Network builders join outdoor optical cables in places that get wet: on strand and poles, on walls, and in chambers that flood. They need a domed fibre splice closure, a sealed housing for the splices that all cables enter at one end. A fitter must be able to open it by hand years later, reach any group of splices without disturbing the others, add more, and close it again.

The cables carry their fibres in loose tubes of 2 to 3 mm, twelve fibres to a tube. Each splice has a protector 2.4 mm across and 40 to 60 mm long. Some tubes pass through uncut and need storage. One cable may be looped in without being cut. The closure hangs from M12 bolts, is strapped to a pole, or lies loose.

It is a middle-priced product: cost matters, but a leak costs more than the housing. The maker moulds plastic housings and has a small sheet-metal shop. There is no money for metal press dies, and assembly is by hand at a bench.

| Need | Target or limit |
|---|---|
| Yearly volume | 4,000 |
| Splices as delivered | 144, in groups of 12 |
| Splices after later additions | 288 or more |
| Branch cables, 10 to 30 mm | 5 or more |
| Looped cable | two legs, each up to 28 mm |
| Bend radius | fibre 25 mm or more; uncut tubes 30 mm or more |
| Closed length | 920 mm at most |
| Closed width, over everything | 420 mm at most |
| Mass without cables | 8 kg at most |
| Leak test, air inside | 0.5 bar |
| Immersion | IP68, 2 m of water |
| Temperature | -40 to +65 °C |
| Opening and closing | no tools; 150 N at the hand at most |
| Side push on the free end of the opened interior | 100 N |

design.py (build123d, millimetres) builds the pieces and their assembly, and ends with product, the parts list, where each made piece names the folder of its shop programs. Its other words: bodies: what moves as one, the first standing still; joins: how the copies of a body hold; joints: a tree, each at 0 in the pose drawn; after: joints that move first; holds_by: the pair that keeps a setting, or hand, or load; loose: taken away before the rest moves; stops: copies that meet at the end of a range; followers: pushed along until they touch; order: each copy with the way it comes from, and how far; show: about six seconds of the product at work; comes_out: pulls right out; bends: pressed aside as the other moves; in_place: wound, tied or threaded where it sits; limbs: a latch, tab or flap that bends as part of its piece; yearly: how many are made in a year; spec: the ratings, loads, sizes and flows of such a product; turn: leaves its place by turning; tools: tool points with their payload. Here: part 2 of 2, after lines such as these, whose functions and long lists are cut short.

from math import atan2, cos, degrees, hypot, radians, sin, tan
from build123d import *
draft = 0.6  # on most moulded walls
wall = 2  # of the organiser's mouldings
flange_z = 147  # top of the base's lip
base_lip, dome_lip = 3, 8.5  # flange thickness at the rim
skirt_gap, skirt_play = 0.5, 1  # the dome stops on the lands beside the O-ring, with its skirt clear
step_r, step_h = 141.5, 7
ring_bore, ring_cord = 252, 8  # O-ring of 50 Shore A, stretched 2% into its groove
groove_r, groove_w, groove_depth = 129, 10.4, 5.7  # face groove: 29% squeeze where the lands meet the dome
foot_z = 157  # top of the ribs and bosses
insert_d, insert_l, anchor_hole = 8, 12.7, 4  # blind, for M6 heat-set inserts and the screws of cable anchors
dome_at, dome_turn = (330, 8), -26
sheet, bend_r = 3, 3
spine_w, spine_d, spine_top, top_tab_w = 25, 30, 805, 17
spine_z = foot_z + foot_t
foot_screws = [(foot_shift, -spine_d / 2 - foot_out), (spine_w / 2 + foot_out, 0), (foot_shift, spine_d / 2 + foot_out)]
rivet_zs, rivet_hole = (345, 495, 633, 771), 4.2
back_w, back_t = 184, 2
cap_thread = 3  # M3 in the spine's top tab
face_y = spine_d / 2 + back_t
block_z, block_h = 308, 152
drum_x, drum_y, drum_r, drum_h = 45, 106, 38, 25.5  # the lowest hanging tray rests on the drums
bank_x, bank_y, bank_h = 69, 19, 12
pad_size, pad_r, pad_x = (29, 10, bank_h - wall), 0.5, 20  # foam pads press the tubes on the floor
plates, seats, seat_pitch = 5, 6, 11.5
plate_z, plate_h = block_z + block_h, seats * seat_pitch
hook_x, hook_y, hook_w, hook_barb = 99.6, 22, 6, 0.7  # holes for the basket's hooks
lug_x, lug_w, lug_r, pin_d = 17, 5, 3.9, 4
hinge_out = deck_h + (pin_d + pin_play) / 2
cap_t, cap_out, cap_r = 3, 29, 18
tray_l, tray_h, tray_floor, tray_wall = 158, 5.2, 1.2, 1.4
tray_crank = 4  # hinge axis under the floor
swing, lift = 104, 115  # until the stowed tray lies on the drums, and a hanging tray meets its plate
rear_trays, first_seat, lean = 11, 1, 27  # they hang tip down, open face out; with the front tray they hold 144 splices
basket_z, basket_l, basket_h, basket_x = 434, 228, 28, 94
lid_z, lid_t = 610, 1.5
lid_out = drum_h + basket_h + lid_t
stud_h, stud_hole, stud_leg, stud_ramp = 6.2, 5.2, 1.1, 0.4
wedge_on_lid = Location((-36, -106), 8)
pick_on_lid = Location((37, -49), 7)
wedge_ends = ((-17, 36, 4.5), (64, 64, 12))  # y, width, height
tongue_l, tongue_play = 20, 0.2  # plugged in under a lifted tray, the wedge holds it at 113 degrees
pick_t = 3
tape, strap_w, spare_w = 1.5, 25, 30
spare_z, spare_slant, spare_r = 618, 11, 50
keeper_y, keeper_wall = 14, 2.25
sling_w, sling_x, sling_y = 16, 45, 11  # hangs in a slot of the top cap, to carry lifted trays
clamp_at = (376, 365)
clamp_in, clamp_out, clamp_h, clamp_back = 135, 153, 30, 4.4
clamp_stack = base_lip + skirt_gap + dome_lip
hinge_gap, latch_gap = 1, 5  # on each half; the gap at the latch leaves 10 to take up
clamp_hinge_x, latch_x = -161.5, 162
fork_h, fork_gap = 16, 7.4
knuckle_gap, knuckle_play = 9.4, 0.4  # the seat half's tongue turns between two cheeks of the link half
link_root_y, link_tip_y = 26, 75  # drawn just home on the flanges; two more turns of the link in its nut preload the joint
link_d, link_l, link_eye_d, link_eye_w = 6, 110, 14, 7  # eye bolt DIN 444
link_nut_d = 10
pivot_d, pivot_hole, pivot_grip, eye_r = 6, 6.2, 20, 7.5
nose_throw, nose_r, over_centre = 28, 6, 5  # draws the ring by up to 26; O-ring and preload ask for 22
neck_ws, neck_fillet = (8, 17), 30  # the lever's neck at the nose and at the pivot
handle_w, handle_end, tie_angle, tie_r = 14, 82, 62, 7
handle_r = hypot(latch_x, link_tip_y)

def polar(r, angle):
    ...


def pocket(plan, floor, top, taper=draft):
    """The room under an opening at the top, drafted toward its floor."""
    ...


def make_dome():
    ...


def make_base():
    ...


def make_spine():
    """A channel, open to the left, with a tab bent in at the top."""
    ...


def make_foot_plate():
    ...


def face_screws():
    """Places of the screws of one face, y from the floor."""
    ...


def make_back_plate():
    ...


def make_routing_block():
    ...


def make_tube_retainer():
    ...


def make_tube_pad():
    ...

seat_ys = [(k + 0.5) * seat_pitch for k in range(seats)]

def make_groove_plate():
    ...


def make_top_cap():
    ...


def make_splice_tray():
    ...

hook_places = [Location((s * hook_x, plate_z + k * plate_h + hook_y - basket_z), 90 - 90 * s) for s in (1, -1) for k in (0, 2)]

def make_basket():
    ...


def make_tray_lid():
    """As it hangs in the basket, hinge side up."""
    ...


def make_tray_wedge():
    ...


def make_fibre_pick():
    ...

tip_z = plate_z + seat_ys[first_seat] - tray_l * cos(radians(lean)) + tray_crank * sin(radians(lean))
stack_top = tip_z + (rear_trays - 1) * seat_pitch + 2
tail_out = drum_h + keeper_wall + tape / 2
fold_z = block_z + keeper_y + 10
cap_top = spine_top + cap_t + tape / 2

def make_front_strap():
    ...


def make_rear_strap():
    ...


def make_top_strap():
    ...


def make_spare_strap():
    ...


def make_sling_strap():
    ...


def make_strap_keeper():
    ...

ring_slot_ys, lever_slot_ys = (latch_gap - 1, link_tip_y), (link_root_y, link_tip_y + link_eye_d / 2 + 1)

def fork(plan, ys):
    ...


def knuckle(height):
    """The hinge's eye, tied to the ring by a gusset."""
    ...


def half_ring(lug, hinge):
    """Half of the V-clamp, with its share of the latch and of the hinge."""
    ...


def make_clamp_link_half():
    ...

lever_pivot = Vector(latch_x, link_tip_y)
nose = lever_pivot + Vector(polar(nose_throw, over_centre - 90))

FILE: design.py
def make_clamp_seat_half():
    with BuildSketch() as seat:  # the lever's nose turns in a socket
        horn = [nose + corner for corner in ((8, -12), (8, -6), (3, -4.8), (-5, -1), (-9, 3))]
        Polygon((clamp_out - 3, latch_gap + 1), *horn, polar(clamp_out - 3, 26), align=None)
        with Locations(nose + (0, 0.1)):
            Circle(nose_r + 0.2, mode=Mode.SUBTRACT)
    with BuildSketch() as ear:  # the lever's stop, with an eye for a tie or padlock
        reach = handle_r - handle_w / 2 - tie_r
        with Locations(Location(polar(reach, tie_angle), tie_angle)):
            Circle(tie_r)
            Rectangle(reach - clamp_out + 2, 2 * tie_r, align=(Align.MAX, Align.CENTER))
            Circle(3, mode=Mode.SUBTRACT)
    with BuildPart() as tongue:
        add(knuckle(knuckle_gap - knuckle_play))
        with BuildSketch(mode=Mode.PRIVATE) as coring:
            Polygon((clamp_hinge_x - 4, 0), (1 - clamp_out, 0), polar(clamp_out - 1, 171), align=None)
            fillet(coring.vertices().sort_by(Axis.Y)[-1], 1)
            with Locations((clamp_hinge_x, 0)):
                Circle(eye_r, mode=Mode.SUBTRACT)
        add(pocket(coring.sketch, 2, knuckle_gap / 2), mode=Mode.SUBTRACT)
        split(bisect_by=Plane.XY)
        mirror(about=Plane.XY)
    with BuildPart() as half:
        add(half_ring(seat.sketch, tongue.part))
        extrude(ear.sketch, 2, both=True)
    return half.part

def make_clamp_lever():
    """Drawn shut, about the middle of the ring."""
    root = degrees(atan2(link_tip_y, latch_x))
    arc = lambda start: Edge.make_circle(handle_r, start_angle=start, end_angle=handle_end)
    with BuildSketch() as plan:
        with Locations(lever_pivot):
            Circle(1.5 * pivot_d)
        with Locations(nose):
            Circle(nose_r)
        with Locations(Location(nose, over_centre)):
            Polygon(*[(s * neck_ws[k] / 2, k * nose_throw) for s, k in ((-1, 0), (1, 0), (1, 1), (-1, 1))], align=None)
        SlotArc(arc(root), handle_w)
        fillet(plan.vertices().sort_by_distance(lever_pivot)[:4], neck_fillet)
    with BuildPart() as lever:
        add(fork(plan.sketch, lever_slot_ys))
        with BuildSketch(mode=Mode.PRIVATE) as coring:
            SlotArc(arc(root), handle_w - 6.4)
            with Locations((latch_x, lever_slot_ys[1] + 3.2)):
                Rectangle(2 * handle_w, 2 * handle_w, align=(Align.CENTER, Align.MAX), mode=Mode.SUBTRACT)
        add(pocket(coring.sketch, 1.6, fork_h / 2), mode=Mode.SUBTRACT)
        with BuildSketch(Plane.XY.offset(fork_h / 2)):
            with Locations(lever_pivot):
                Circle(pivot_d)
        extrude(amount=(pivot_grip - fork_h) / 2 - 0.2, taper=draft)
        split(bisect_by=Plane.XY)
        mirror(about=Plane.XY)
        with Locations(lever_pivot, polar(handle_r, tie_angle)):
            Cylinder(pivot_hole / 2, clamp_h, mode=Mode.SUBTRACT)
    return lever.part


def make_clamp_link():
    with BuildPart() as bolt:
        Cylinder(link_eye_d / 2, link_eye_w)
        with BuildSketch(Plane.XZ):
            Circle(link_d / 2)
        extrude(amount=link_l)
        Cylinder(pivot_d / 2, link_eye_w, mode=Mode.SUBTRACT)
    return bolt.part


def make_link_nut():
    with BuildPart() as nut:
        Cylinder(link_nut_d / 2, fork_h)
        Cylinder(link_d / 2, 2 * link_nut_d, rotation=(90, 0, 0), mode=Mode.SUBTRACT)
    return nut.part


def make_screw(d, length, head_d, head_h):
    with BuildPart() as screw:
        Cylinder(head_d / 2, head_h, align=(Align.CENTER, Align.CENTER, Align.MIN))
        fillet(screw.edges().group_by(Axis.Z)[-1], head_h / 2)
        with Locations((0, 0, head_h)):
            Box(head_d / 2, d / 5, head_h, mode=Mode.SUBTRACT)
            Box(d / 5, head_d / 2, head_h, mode=Mode.SUBTRACT)
        Cylinder(d / 2, length, align=(Align.CENTER, Align.CENTER, Align.MAX))
    return screw.part


def make_rivet(d, grip):
    with BuildPart() as rivet:
        with BuildSketch(Plane.XZ):
            with BuildLine():
                r, h = 0.875 * d, 0.6 * d
                Polyline((r, 0), (d / 2, 0), (d / 2, -grip), (r, -grip))
                TangentArc((0, h), (r, 0), tangent=(1, 0))
                TangentArc((0, -grip - h), (r, -grip), tangent=(1, 0))
                Line((0, h), (0, -grip - h))
            make_face()
        revolve()
    return rivet.part


def make_bush(bore, outside, z0, z1):
    with BuildPart() as bush:
        with BuildSketch(Plane.XY.offset(z0)):
            Circle(outside / 2)
            Circle(bore / 2, mode=Mode.SUBTRACT)
        extrude(amount=z1 - z0)
    return bush.part


def make_o_ring():
    with BuildPart() as ring:
        Torus(groove_r + ring_cord / 2, ring_cord / 2)  # as stretched
    return ring.part


front = Location((0, -face_y, 0), (90, 0, 0))
rear = Rot(0, 0, 180) * front  # the rear face repeats the front
faces = (front, rear)
on_lid = front * Pos(0, lid_z, lid_out)
clamp_turn = degrees(atan2(-clamp_at[1], -clamp_at[0]))
dome_lift = 860
basket_pull = 180
clamp_lift = flange_z - base_lip + (clamp_stack - clamp_h) / 2
clamp = Location((*clamp_at, clamp_h / 2), (0, 0, clamp_turn))


def seated(face, seat, angle, turn=0, crank=tray_crank):
    """A tray fits its seat either way round."""
    return face * Location((0, plate_z + seat_ys[0] + seat * seat_pitch, hinge_out), turn) * Rot(angle, 0, 0) * Pos(0, 0, crank)


def hanging(k, crank=tray_crank):
    return seated(rear, first_seat + k, lean, 180, crank)


def latch(lever):
    """Angles of lever and link that keep the nose over its socket."""
    length = link_root_y + link_tip_y
    turn = lambda a: degrees(atan2(nose_throw * sin(radians(a)), length - nose_throw * cos(radians(a))))
    return {"lever": lever, "link": round(turn(lever - over_centre) + turn(over_centre) + 0.3, 1)}


if __name__ == "__main__":
    back_plate, block, retainer, plate, tray = make_back_plate(), make_routing_block(), make_tube_retainer(), make_groove_plate(), make_splice_tray()
    pad, lid, keeper, insert = make_tube_pad(), make_tray_lid(), make_strap_keeper(), make_bush(6, insert_d, -insert_l, 0)
    foot_screw, plate_screw = make_screw(6, 16, 12, 4.6), make_screw(2.9, 9.5, 5.5, 2.4)
    rivet, pivot = make_rivet(4, sheet + back_t), make_rivet(pivot_d, pivot_grip)
    banks = [face * Pos(x, block_z + bank_y) for face in faces for x in (bank_x, -bank_x)]
    assembly = Compound(children=[
        Location() * make_base(),  # Base-1
        Pos(0, 0, flange_z + step_h - groove_depth + ring_cord / 2) * make_o_ring(),  # O-ring-1
        *[Pos(x, y, foot_z) * insert for x, y in foot_screws],  # Insert
        Pos(0, 0, foot_z) * make_foot_plate(),  # Foot plate-1
        Pos(0, 0, spine_z) * make_spine(),  # Spine-1
        *[Pos(x, y, spine_z) * foot_screw for x, y in foot_screws],  # Foot screw
        *[face * Pos(0, 0, -back_t) * back_plate for face in faces],  # Back plate
        *[face * Pos(0, z) * rivet for face in faces for z in rivet_zs],  # Rivet
        *[face * Pos(0, block_z) * block for face in faces],  # Routing block
        *[bank * Pos(0, 0, bank_h) * retainer for bank in banks],  # Tube retainer
        *[bank * Pos(x, 0, wall) * pad for bank in banks for x in (pad_x, -pad_x)],  # Tube pad
        *[face * Pos(0, plate_z + k * plate_h) * plate for face in faces for k in range(plates)],  # Groove plate
        *[face * Pos(x, y, wall) * plate_screw for face in faces for x, y in face_screws()],  # Plate screw
        Pos(0, 0, spine_top) * make_top_cap(),  # Top cap-1
        seated(front, 0, 0) * tray,  # Splice tray-1
        *[hanging(k) * tray for k in range(rear_trays)],  # Splice tray
        front * Pos(0, basket_z, drum_h) * make_basket(),  # Basket-1
        front * Pos(0, spare_z, drum_h) * Rot(0, 0, spare_slant - 90) * make_spare_strap(),  # Spare strap-1
        on_lid * Pos(0, 0, -lid_t) * lid,  # Tray lid-1
        hanging(rear_trays - 1) * Location((0, 0, tray_h), 180) * lid,  # Tray lid-2
        on_lid * wedge_on_lid * make_tray_wedge(),  # Tray wedge-1
        on_lid * pick_on_lid * Pos(0, 0, stud_h - pick_t - 0.05) * make_fibre_pick(),  # Fibre pick-1
        front * make_front_strap(),  # Front strap-1
        rear * make_rear_strap(),  # Rear strap-1
        front * make_top_strap(),  # Top strap-1
        front * Pos(sling_x, 0) * make_sling_strap(),  # Sling strap-1
        *[face * Pos(0, block_z + keeper_y, tail_out + tape / 2 + 0.05) * keeper for face in faces],  # Strap keeper
        Pos(0, 0, cap_top + tape / 2) * make_bush(3.2, 7, 0, 0.5),  # Washer-1
        Pos(0, 0, cap_top + tape / 2 + 0.5) * make_screw(cap_thread, 8, 5.6, 2.4),  # Cap screw-1
        Location(dome_at, dome_turn) * make_dome(),  # Dome-1
        clamp * Rot(180, 0, 0) * make_clamp_link_half(),  # Clamp link half-1
        clamp * make_clamp_seat_half(),  # Clamp seat half-1
        clamp * Pos(latch_x, -link_root_y) * make_link_nut(),  # Link nut-1
        clamp * Pos(lever_pivot) * make_clamp_link(),  # Clamp link-1
        clamp * make_clamp_lever(),  # Clamp lever-1
        *[clamp * Pos(x, y, pivot_grip / 2) * pivot for x, y in ((clamp_hinge_x, 0), (latch_x, link_tip_y))],  # Clamp pivot
    ])

white = "#e6eaee plastic"
black = "#17171a plastic"
made = lambda folder, material, finish, **more: {"folder": folder, "material": material, "finish": finish, **more}
stack = [f"tray {k + 2}" for k in range(rear_trays)]  # from the bottom up
front_open, rear_open = {"top strap": 100, "front strap": 100}, {"strap tail": 60, "rear strap": 70}
unlatched = {"lever": 120, "link": 75}
hooks = [(f"hook {k + 1}", f"Groove plate-{plate}") for k, plate in enumerate((1, 3, 1, 3))]  # the basket's, and what each catches in
along_link = [*polar(1, clamp_turn + 90), 0]
product = {
    "name": "Dome fibre splice closure",
    "yearly": 4000,
    "pieces": {
        "Dome": made("dome", "PP", black),  # UV-stabilised impact copolymer, tough to -40 C
        "Base": made("base", "PP", black),  # the same impact copolymer
        "Spine": made("spine", "stainless steel 304", "stainless steel 304"),
        "Foot plate": made("foot_plate", "stainless steel 304", "stainless steel 304"),
        "Back plate": made("back_plate", "aluminium 5052-H32", "aluminium"),
        "Routing block": made("routing_block", "ABS", white),
        "Tube retainer": made("tube_retainer", "ABS", white),
        "Tube pad": made("tube_pad", "foam", "dark grey foam"),  # self-adhesive EPDM sponge
        "Groove plate": made("groove_plate", "ABS", white),
        "Top cap": made("top_cap", "ABS", white),
        "Splice tray": made("splice_tray", "ABS", "#d0101c plastic"),
        "Basket": made("basket", "ABS", white),
        "Tray lid": made("tray_lid", "ABS", white),
        "Tray wedge": made("tray_wedge", "PA6-GF30", "#7d7b77 plastic"),
        "Fibre pick": made("fibre_pick", "ABS", white),
        "Front strap": made("front_strap", "fabric", "black fabric"),
        "Rear strap": made("rear_strap", "fabric", "black fabric"),
        "Top strap": made("top_strap", "fabric", "black fabric"),
        "Spare strap": made("spare_strap", "fabric", "black fabric"),
        "Sling strap": made("sling_strap", "fabric", "black fabric"),
        "Clamp link half": made("clamp_link_half", "PA6-GF30", black),
        "Clamp seat half": made("clamp_seat_half", "PA6-GF30", black),
        "Clamp lever": made("clamp_lever", "PA6-GF30", black),
        "Clamp link": {"bought": "DIN 444 eye bolt M6x110", "material": "stainless steel 304", "grams": 25,
                       "threads": [{"male": True, "d": link_d, "pitch": 1, "from": [0, -link_eye_d, 0], "to": [0, -link_l, 0]}]},
        "Link nut": {"bought": "cross dowel nut M6, 10 x 16", "material": "stainless steel 304", "grams": 8,
                     "threads": [{"male": False, "d": link_d, "pitch": 1, "from": [0, link_nut_d / 2, 0], "to": [0, -link_nut_d / 2, 0]}]},
        "O-ring": {"bought": f"ORING {ring_bore}x{ring_cord}", "material": "rubber EPDM", "finish": "black rubber"},
        "Insert": {"bought": "heat-set insert M6 x 12.7, knurled 8.7, for a hole of 8", "material": "brass C360", "finish": "brass", "grams": 3,
                   "threads": [{"male": False, "d": 6, "pitch": 1, "from": [0, 0, 0], "to": [0, 0, -insert_l]}]},
        "Foot screw": {"bought": "ISO7045 M6x16", "material": "stainless steel 304"},  # with a locking patch
        "Plate screw": {"bought": "TAPPING 2.9x9.5", "material": "stainless steel 304"},
        "Cap screw": {"bought": "ISO7045 M3x8", "material": "stainless steel 304"},  # with a locking patch
        "Washer": {"bought": "ISO7089 M3", "material": "stainless steel 304"},
        "Rivet": {"bought": "RIVET 4x5", "material": "stainless steel 304"},
        "Clamp pivot": {"bought": "RIVET 6x20", "material": "stainless steel 304"},
        "Strap keeper": {"bought": "webbing keeper loop 25 mm", "material": "acetal (POM)", "finish": black, "grams": 1},
    },
    "bodies": {
        "frame": ["Base-1"],
        "basket": ["Basket-1", "Spare strap-1", "Tray lid-1", "Tray wedge-1", "Fibre pick-1"],
        **{f"tray {k + 1}": [f"Splice tray-{k + 1}"] for k in range(rear_trays)},
        stack[-1]: [f"Splice tray-{rear_trays + 1}", "Tray lid-2"],
        "dome": ["Dome-1"],
        "clamp": ["Clamp link half-1", "Clamp pivot-1"],
        "seat half": ["Clamp seat half-1"],
        "link": ["Link nut-1", "Clamp link-1", "Clamp pivot-2"],
        "lever": ["Clamp lever-1"],
    },
    "joins": [
        *[[f"Insert-{k}", "Base-1", "press"] for k in (1, 2, 3)],
        ["Spine-1", "Foot plate-1", "weld"],  # TIG fillet of 3 round the channel
        *[[f"Tube pad-{k + 1}", f"Tube retainer-{k // 2 + 1}", "glue"] for k in range(8)],
        *[[f"Tube retainer-{k + 1}", f"Routing block-{k // 2 + 1}", "snap"] for k in range(4)],
        *[[f"Splice tray-{k + 2}", f"Groove plate-{plates + 1 + (first_seat + k) // seats}", "snap"] for k in range(rear_trays)],
        ["Tray lid-2", f"Splice tray-{rear_trays + 1}", "snap"],
        ["Tray wedge-1", "Tray lid-1", "snap"],
        ["Fibre pick-1", "Tray lid-1", "snap"],
        ["O-ring-1", "Base-1", "rests"],  # its stretch keeps it in the groove
        ["Front strap-1", "Routing block-1", "tie"],  # looped round the bridge's bar and sewn to itself
        ["Rear strap-1", "Routing block-2", "tie"],  # likewise
        ["Spare strap-1", "Basket-1", "tie"],  # only tucked under the loop and two tabs
        ["Sling strap-1", "Top cap-1", "tie"],  # folded back round the rim; a patch of loop tape on each end makes it grip itself
        ["Strap keeper-1", "Front strap-1", "sew"],
        ["Strap keeper-2", "Rear strap-1", "sew"],
        ["Splice tray-1", "Groove plate-1", "snap"],
    ],
    "joints": [
        {"name": "basket", "type": "slide", "on": "frame", "moves": "basket", "at": (front * Pos(0, basket_z, drum_h)).position, "axis": [0, -1, 0], "range": [0, basket_pull],
         "after": front_open, "comes_out": True, "holds_by": hooks[0]},
        {"name": "tray 1", "type": "hinge", "on": "frame", "moves": "tray 1", "at": seated(front, 0, 0, crank=0).position, "axis": [1, 0, 0], "range": [0, swing],
         "after": {**front_open, "basket": basket_pull}, "holds_by": "hand"},
        # Each rear tray lies on the one below; those above the one in work are lifted and propped by the wedge
        *[{"name": name, "type": "hinge", "on": "frame", "moves": name, "at": hanging(k, 0).position, "axis": [1, 0, 0], "range": [0, lift - lean],
           "after": {**rear_open, **dict.fromkeys(stack[k + 1:], lift - lean)}, "holds_by": "hand"} for k, name in enumerate(stack)],
        {"name": "dome", "type": "turn-slide", "on": "frame", "moves": "dome", "at": [dome_at[0] / 2, dome_at[1] / 2, 0], "axis": [0, 0, 1], "range": {"slide": [0, dome_lift], "turn": [0, 180]}, "after": {"dome.slide": dome_lift}, "loose": True},
        {"name": "clamp", "type": "turn-slide", "on": "frame", "moves": "clamp", "at": [clamp_at[0] / 2, clamp_at[1] / 2, 0], "axis": [0, 0, 1], "range": {"slide": [0, clamp_lift], "turn": [-180, 0]}, "loose": True,
         "after": {"dome.slide": dome_lift, "clamp.slide": clamp_lift, **unlatched, "ring": 95}},
        # On the flanges, the ring's tension holds the lever past centre; lever and link open together, about the nose in its socket
        {"name": "lever", "type": "hinge", "on": "link", "moves": "lever", "at": (clamp * Pos(lever_pivot)).position, "axis": [0, 0, -1], "range": [-45, 133], "after": {"link": 45},
         "holds_by": ["Clamp lever-1", "Clamp seat half-1"]},
        {"name": "link", "type": "hinge", "on": "clamp", "moves": "link", "at": (clamp * Pos(latch_x, -link_root_y)).position, "axis": [0, 0, -1], "range": [0, 178], "after": {"lever": 120}},
        {"name": "ring", "type": "hinge", "on": "clamp", "moves": "seat half", "at": (clamp * Pos(clamp_hinge_x, 0)).position, "axis": [0, 0, 1], "range": [0, 100], "after": unlatched},
    ],
    "stops": [
        {"joint": "tray 1", "at": swing, "between": ["Splice tray-1", "Routing block-1"]},
        {"joint": "tray 2", "at": 0, "between": ["Splice tray-2", "Routing block-2"]},
        *[{"joint": f"tray {k + 2}", "at": 0, "between": [f"Splice tray-{k + 2}", f"Splice tray-{k + 1}"]} for k in range(1, rear_trays)],
    ],

    "followers": [{"joint": hook, "between": [hook, plate], "toward": -1} for hook, plate in hooks],
    "bends": [["Front strap-1", "Basket-1"]],  # the strap's limp end is drawn out from under the basket's tab

    "limbs": [
        *[{"name": hook, "of": "Basket-1", "box": [place.position + corner for corner in ((-3, -hook_w, -drum_h - 5), (3, hook_w, -0.1))],
           "at": (front * Pos(0, basket_z, drum_h) * place * Pos(1.4, 0)).position, "axis": -Plane(front * place).y_dir, "range": [0, 2]} for (hook, _), place in zip(hooks, hook_places)],
        {"name": "top strap", "of": "Top strap-1", "box": [[-20, 460, cap_out - 2], [20, cap_top - 1.5, 70]], "at": [0, -face_y - cap_out - 1, cap_top - 1.5], "axis": [-1, 0, 0], "range": [0, 100]},
        {"name": "front strap", "of": "Front strap-1", "box": [[-20, fold_z, drum_h], [20, 520, 70]], "at": [0, -face_y - tail_out - tape, fold_z], "axis": [1, 0, 0], "range": [0, 100], "after": {"top strap": 100}},
        {"name": "strap tail", "of": "Top strap-1", "box": [[-20, tip_z, -140], [20, cap_top - 1.5, -2 * face_y - cap_out + 2]], "at": [0, face_y + cap_out + 1, cap_top - 1.5], "axis": [1, 0, 0], "range": [0, 60]},
        {"name": "rear strap", "of": "Rear strap-1", "box": [[-20, fold_z - 2, tail_out + 5], [20, stack_top + 2, 100]], "at": [0, face_y + tail_out + 5, fold_z], "axis": [-1, 0, 0], "range": [0, 70], "after": {"strap tail": 60}},
    ],
    "spec": {
        "size": [None, None, spine_top + 10], "grams": 7200, "ip": 68, "watts": 0,
        "swap": {"pull": [0, 0, 1], "grip": "Dome-1", "release": "lever", "tools": False},
        "loads": [{"in": "Dome-1", "bar": 0.6}],
    },
    "order": [
        {"put": ["Base-1"]},
        {"put": [f"Insert-{k}" for k in (1, 2, 3)], "from": [0, 0, 1], "travel": 15},
        {"put": ["O-ring-1"], "from": [0, 0, 1], "travel": 15},
        {"group": "frame", "steps": [
            {"put": ["Foot plate-1"]},
            {"put": ["Spine-1"], "from": [0, 0, 1], "travel": 20},
            *[step for f, way in ((0, -1), (1, 1)) for step in (
                {"put": [f"Back plate-{f + 1}"], "from": [0, way, 0], "travel": 30},
                {"put": [f"Rivet-{4 * f + k + 1}" for k in range(4)], "from": [0, way, 0], "travel": 20})]]},
        {"put": ["@frame"], "from": [0, 0, 1], "travel": 20},
        {"put": [f"Foot screw-{k}" for k in (1, 2, 3)], "from": [0, 0, 1], "travel": 20},
        *[step for f, way in ((0, -1), (1, 1)) for step in (
            {"put": [f"Routing block-{f + 1}"], "from": [0, way, 0], "travel": 30},
            *[{"put": [f"Groove plate-{plates * f + k + 1}"], "from": [0, way, 0], "travel": 30} for k in range(plates)],
            {"put": [f"Plate screw-{len(face_screws()) * f + k + 1}" for k in range(len(face_screws()))], "from": [0, way, 0], "travel": 35})],
        *[step for k, way in enumerate((-1, -1, 1, 1), 1) for step in (
            {"group": f"retainer {k}", "steps": [{"put": [f"Tube retainer-{k}"]}, {"put": [f"Tube pad-{2 * k - 1}", f"Tube pad-{2 * k}"], "from": [0, -way, 0], "travel": 15}]},
            {"put": [f"@retainer {k}"], "from": [0, way, 0], "travel": 20})],
        {"put": ["Top cap-1"], "from": [0, 0, 1], "travel": 20},
        {"put": ["Splice tray-1"], "turn": {"at": seated(front, 0, 0, crank=0).position, "axis": [1, 0, 0], "angle": lean}, "path": [[-lug_w - 1.5, 0, 0], [0, -40, 0]]},
        *[{"put": [f"Splice tray-{k + 2}"], "path": [[-lug_w - 1.5, 0, 0], [0, *polar(100, lean)]]} for k in range(rear_trays)],
        {"put": ["Tray lid-2"], "from": [0, *polar(1, lean)], "travel": 30},
        {"put": ["Basket-1"], "from": [0, -1, 0], "travel": 40},
        {"put": ["Spare strap-1"], "in_place": "threaded"},
        {"group": "lid", "steps": [
            {"put": ["Tray lid-1"]},
            {"put": ["Tray wedge-1"], "turn": {"at": (on_lid * wedge_on_lid * Pos(0, wedge_ends[1][0] + tongue_l)).position, "axis": Plane(on_lid * wedge_on_lid).x_dir, "angle": -6},
             "path": [Plane(on_lid * wedge_on_lid * Rot(-6, 0, 0)).y_dir * -tongue_l, [0, -20, 0]]},
            {"put": ["Fibre pick-1"], "from": [0, -1, 0], "travel": 20}]},
        {"put": ["@lid"], "path": [[0, -3.3, 0], [0, 0, 10], [0, -30, 0]]},
        {"put": ["Strap keeper-1"], "from": [0, -1, 0], "travel": 20},
        {"put": ["Strap keeper-2"], "from": [0, 1, 0], "travel": 20},
        {"put": ["Front strap-1", "Rear strap-1"], "in_place": "threaded"},
        {"put": ["Sling strap-1"], "in_place": "threaded"},
        {"put": ["Top strap-1"], "in_place": "wound"},  # laid over the cap and pressed on the other straps
        {"put": ["Washer-1"], "from": [0, 0, 1], "travel": 10},
        {"put": ["Cap screw-1"], "from": [0, 0, 1], "travel": 20},
        {"put": ["Dome-1"], "from": [0, 0, 1], "travel": 20},
        {"group": "clamp", "steps": [
            {"put": ["Clamp link half-1"]},
            {"put": ["Clamp seat half-1"], "from": along_link, "travel": 40},
            {"put": ["Link nut-1"], "from": [0, 0, 1], "travel": 25},
            {"put": ["Clamp link-1"], "from": along_link, "travel": link_l},
            {"put": ["Clamp lever-1"], "from": along_link, "travel": 60},
            {"put": ["Clamp pivot-1", "Clamp pivot-2"], "from": [0, 0, 1], "travel": 40}]},
        {"put": ["@clamp"], "from": [0, 0, 1], "travel": 40},
    ],
    "show": [
        {"move": {"top strap": 100, "strap tail": 60}, "seconds": 0.3},
        {"move": {"front strap": 100, "rear strap": 70}, "seconds": 0.3},
        {"move": {"basket": basket_pull, **dict.fromkeys(stack[5:], 85)}, "seconds": 0.6},
        {"move": {"tray 1": 100}, "seconds": 0.5},
        {"move": {"tray 1": 0}, "seconds": 0.4},
        {"move": {"basket": 0, **dict.fromkeys(stack[5:], 0)}, "seconds": 0.5},
        {"move": {"front strap": 0, "rear strap": 0}, "seconds": 0.3},
        {"move": {"top strap": 0, "strap tail": 0, "dome.slide": dome_lift}, "seconds": 0.6},
        {"move": latch(30), "seconds": 0.1},
        {"move": latch(70), "seconds": 0.1},
        {"move": {"dome.turn": 180, **unlatched}, "seconds": 0.5},
        {"move": {"dome.slide": flange_z + skirt_gap, "clamp.slide": clamp_lift}, "seconds": 0.7},
        {"move": {"ring": 95}, "seconds": 0.3},
        {"move": {"clamp.turn": -180}, "seconds": 0.5},
        {"move": {"ring": 2.5}, "seconds": 0.4},
        {"move": latch(70), "seconds": 0.2},
        {"move": {**latch(30), "ring": 0}, "seconds": 0.3},
        {"move": {"lever": 0, "link": 0}, "seconds": 0.2},
    ],
}
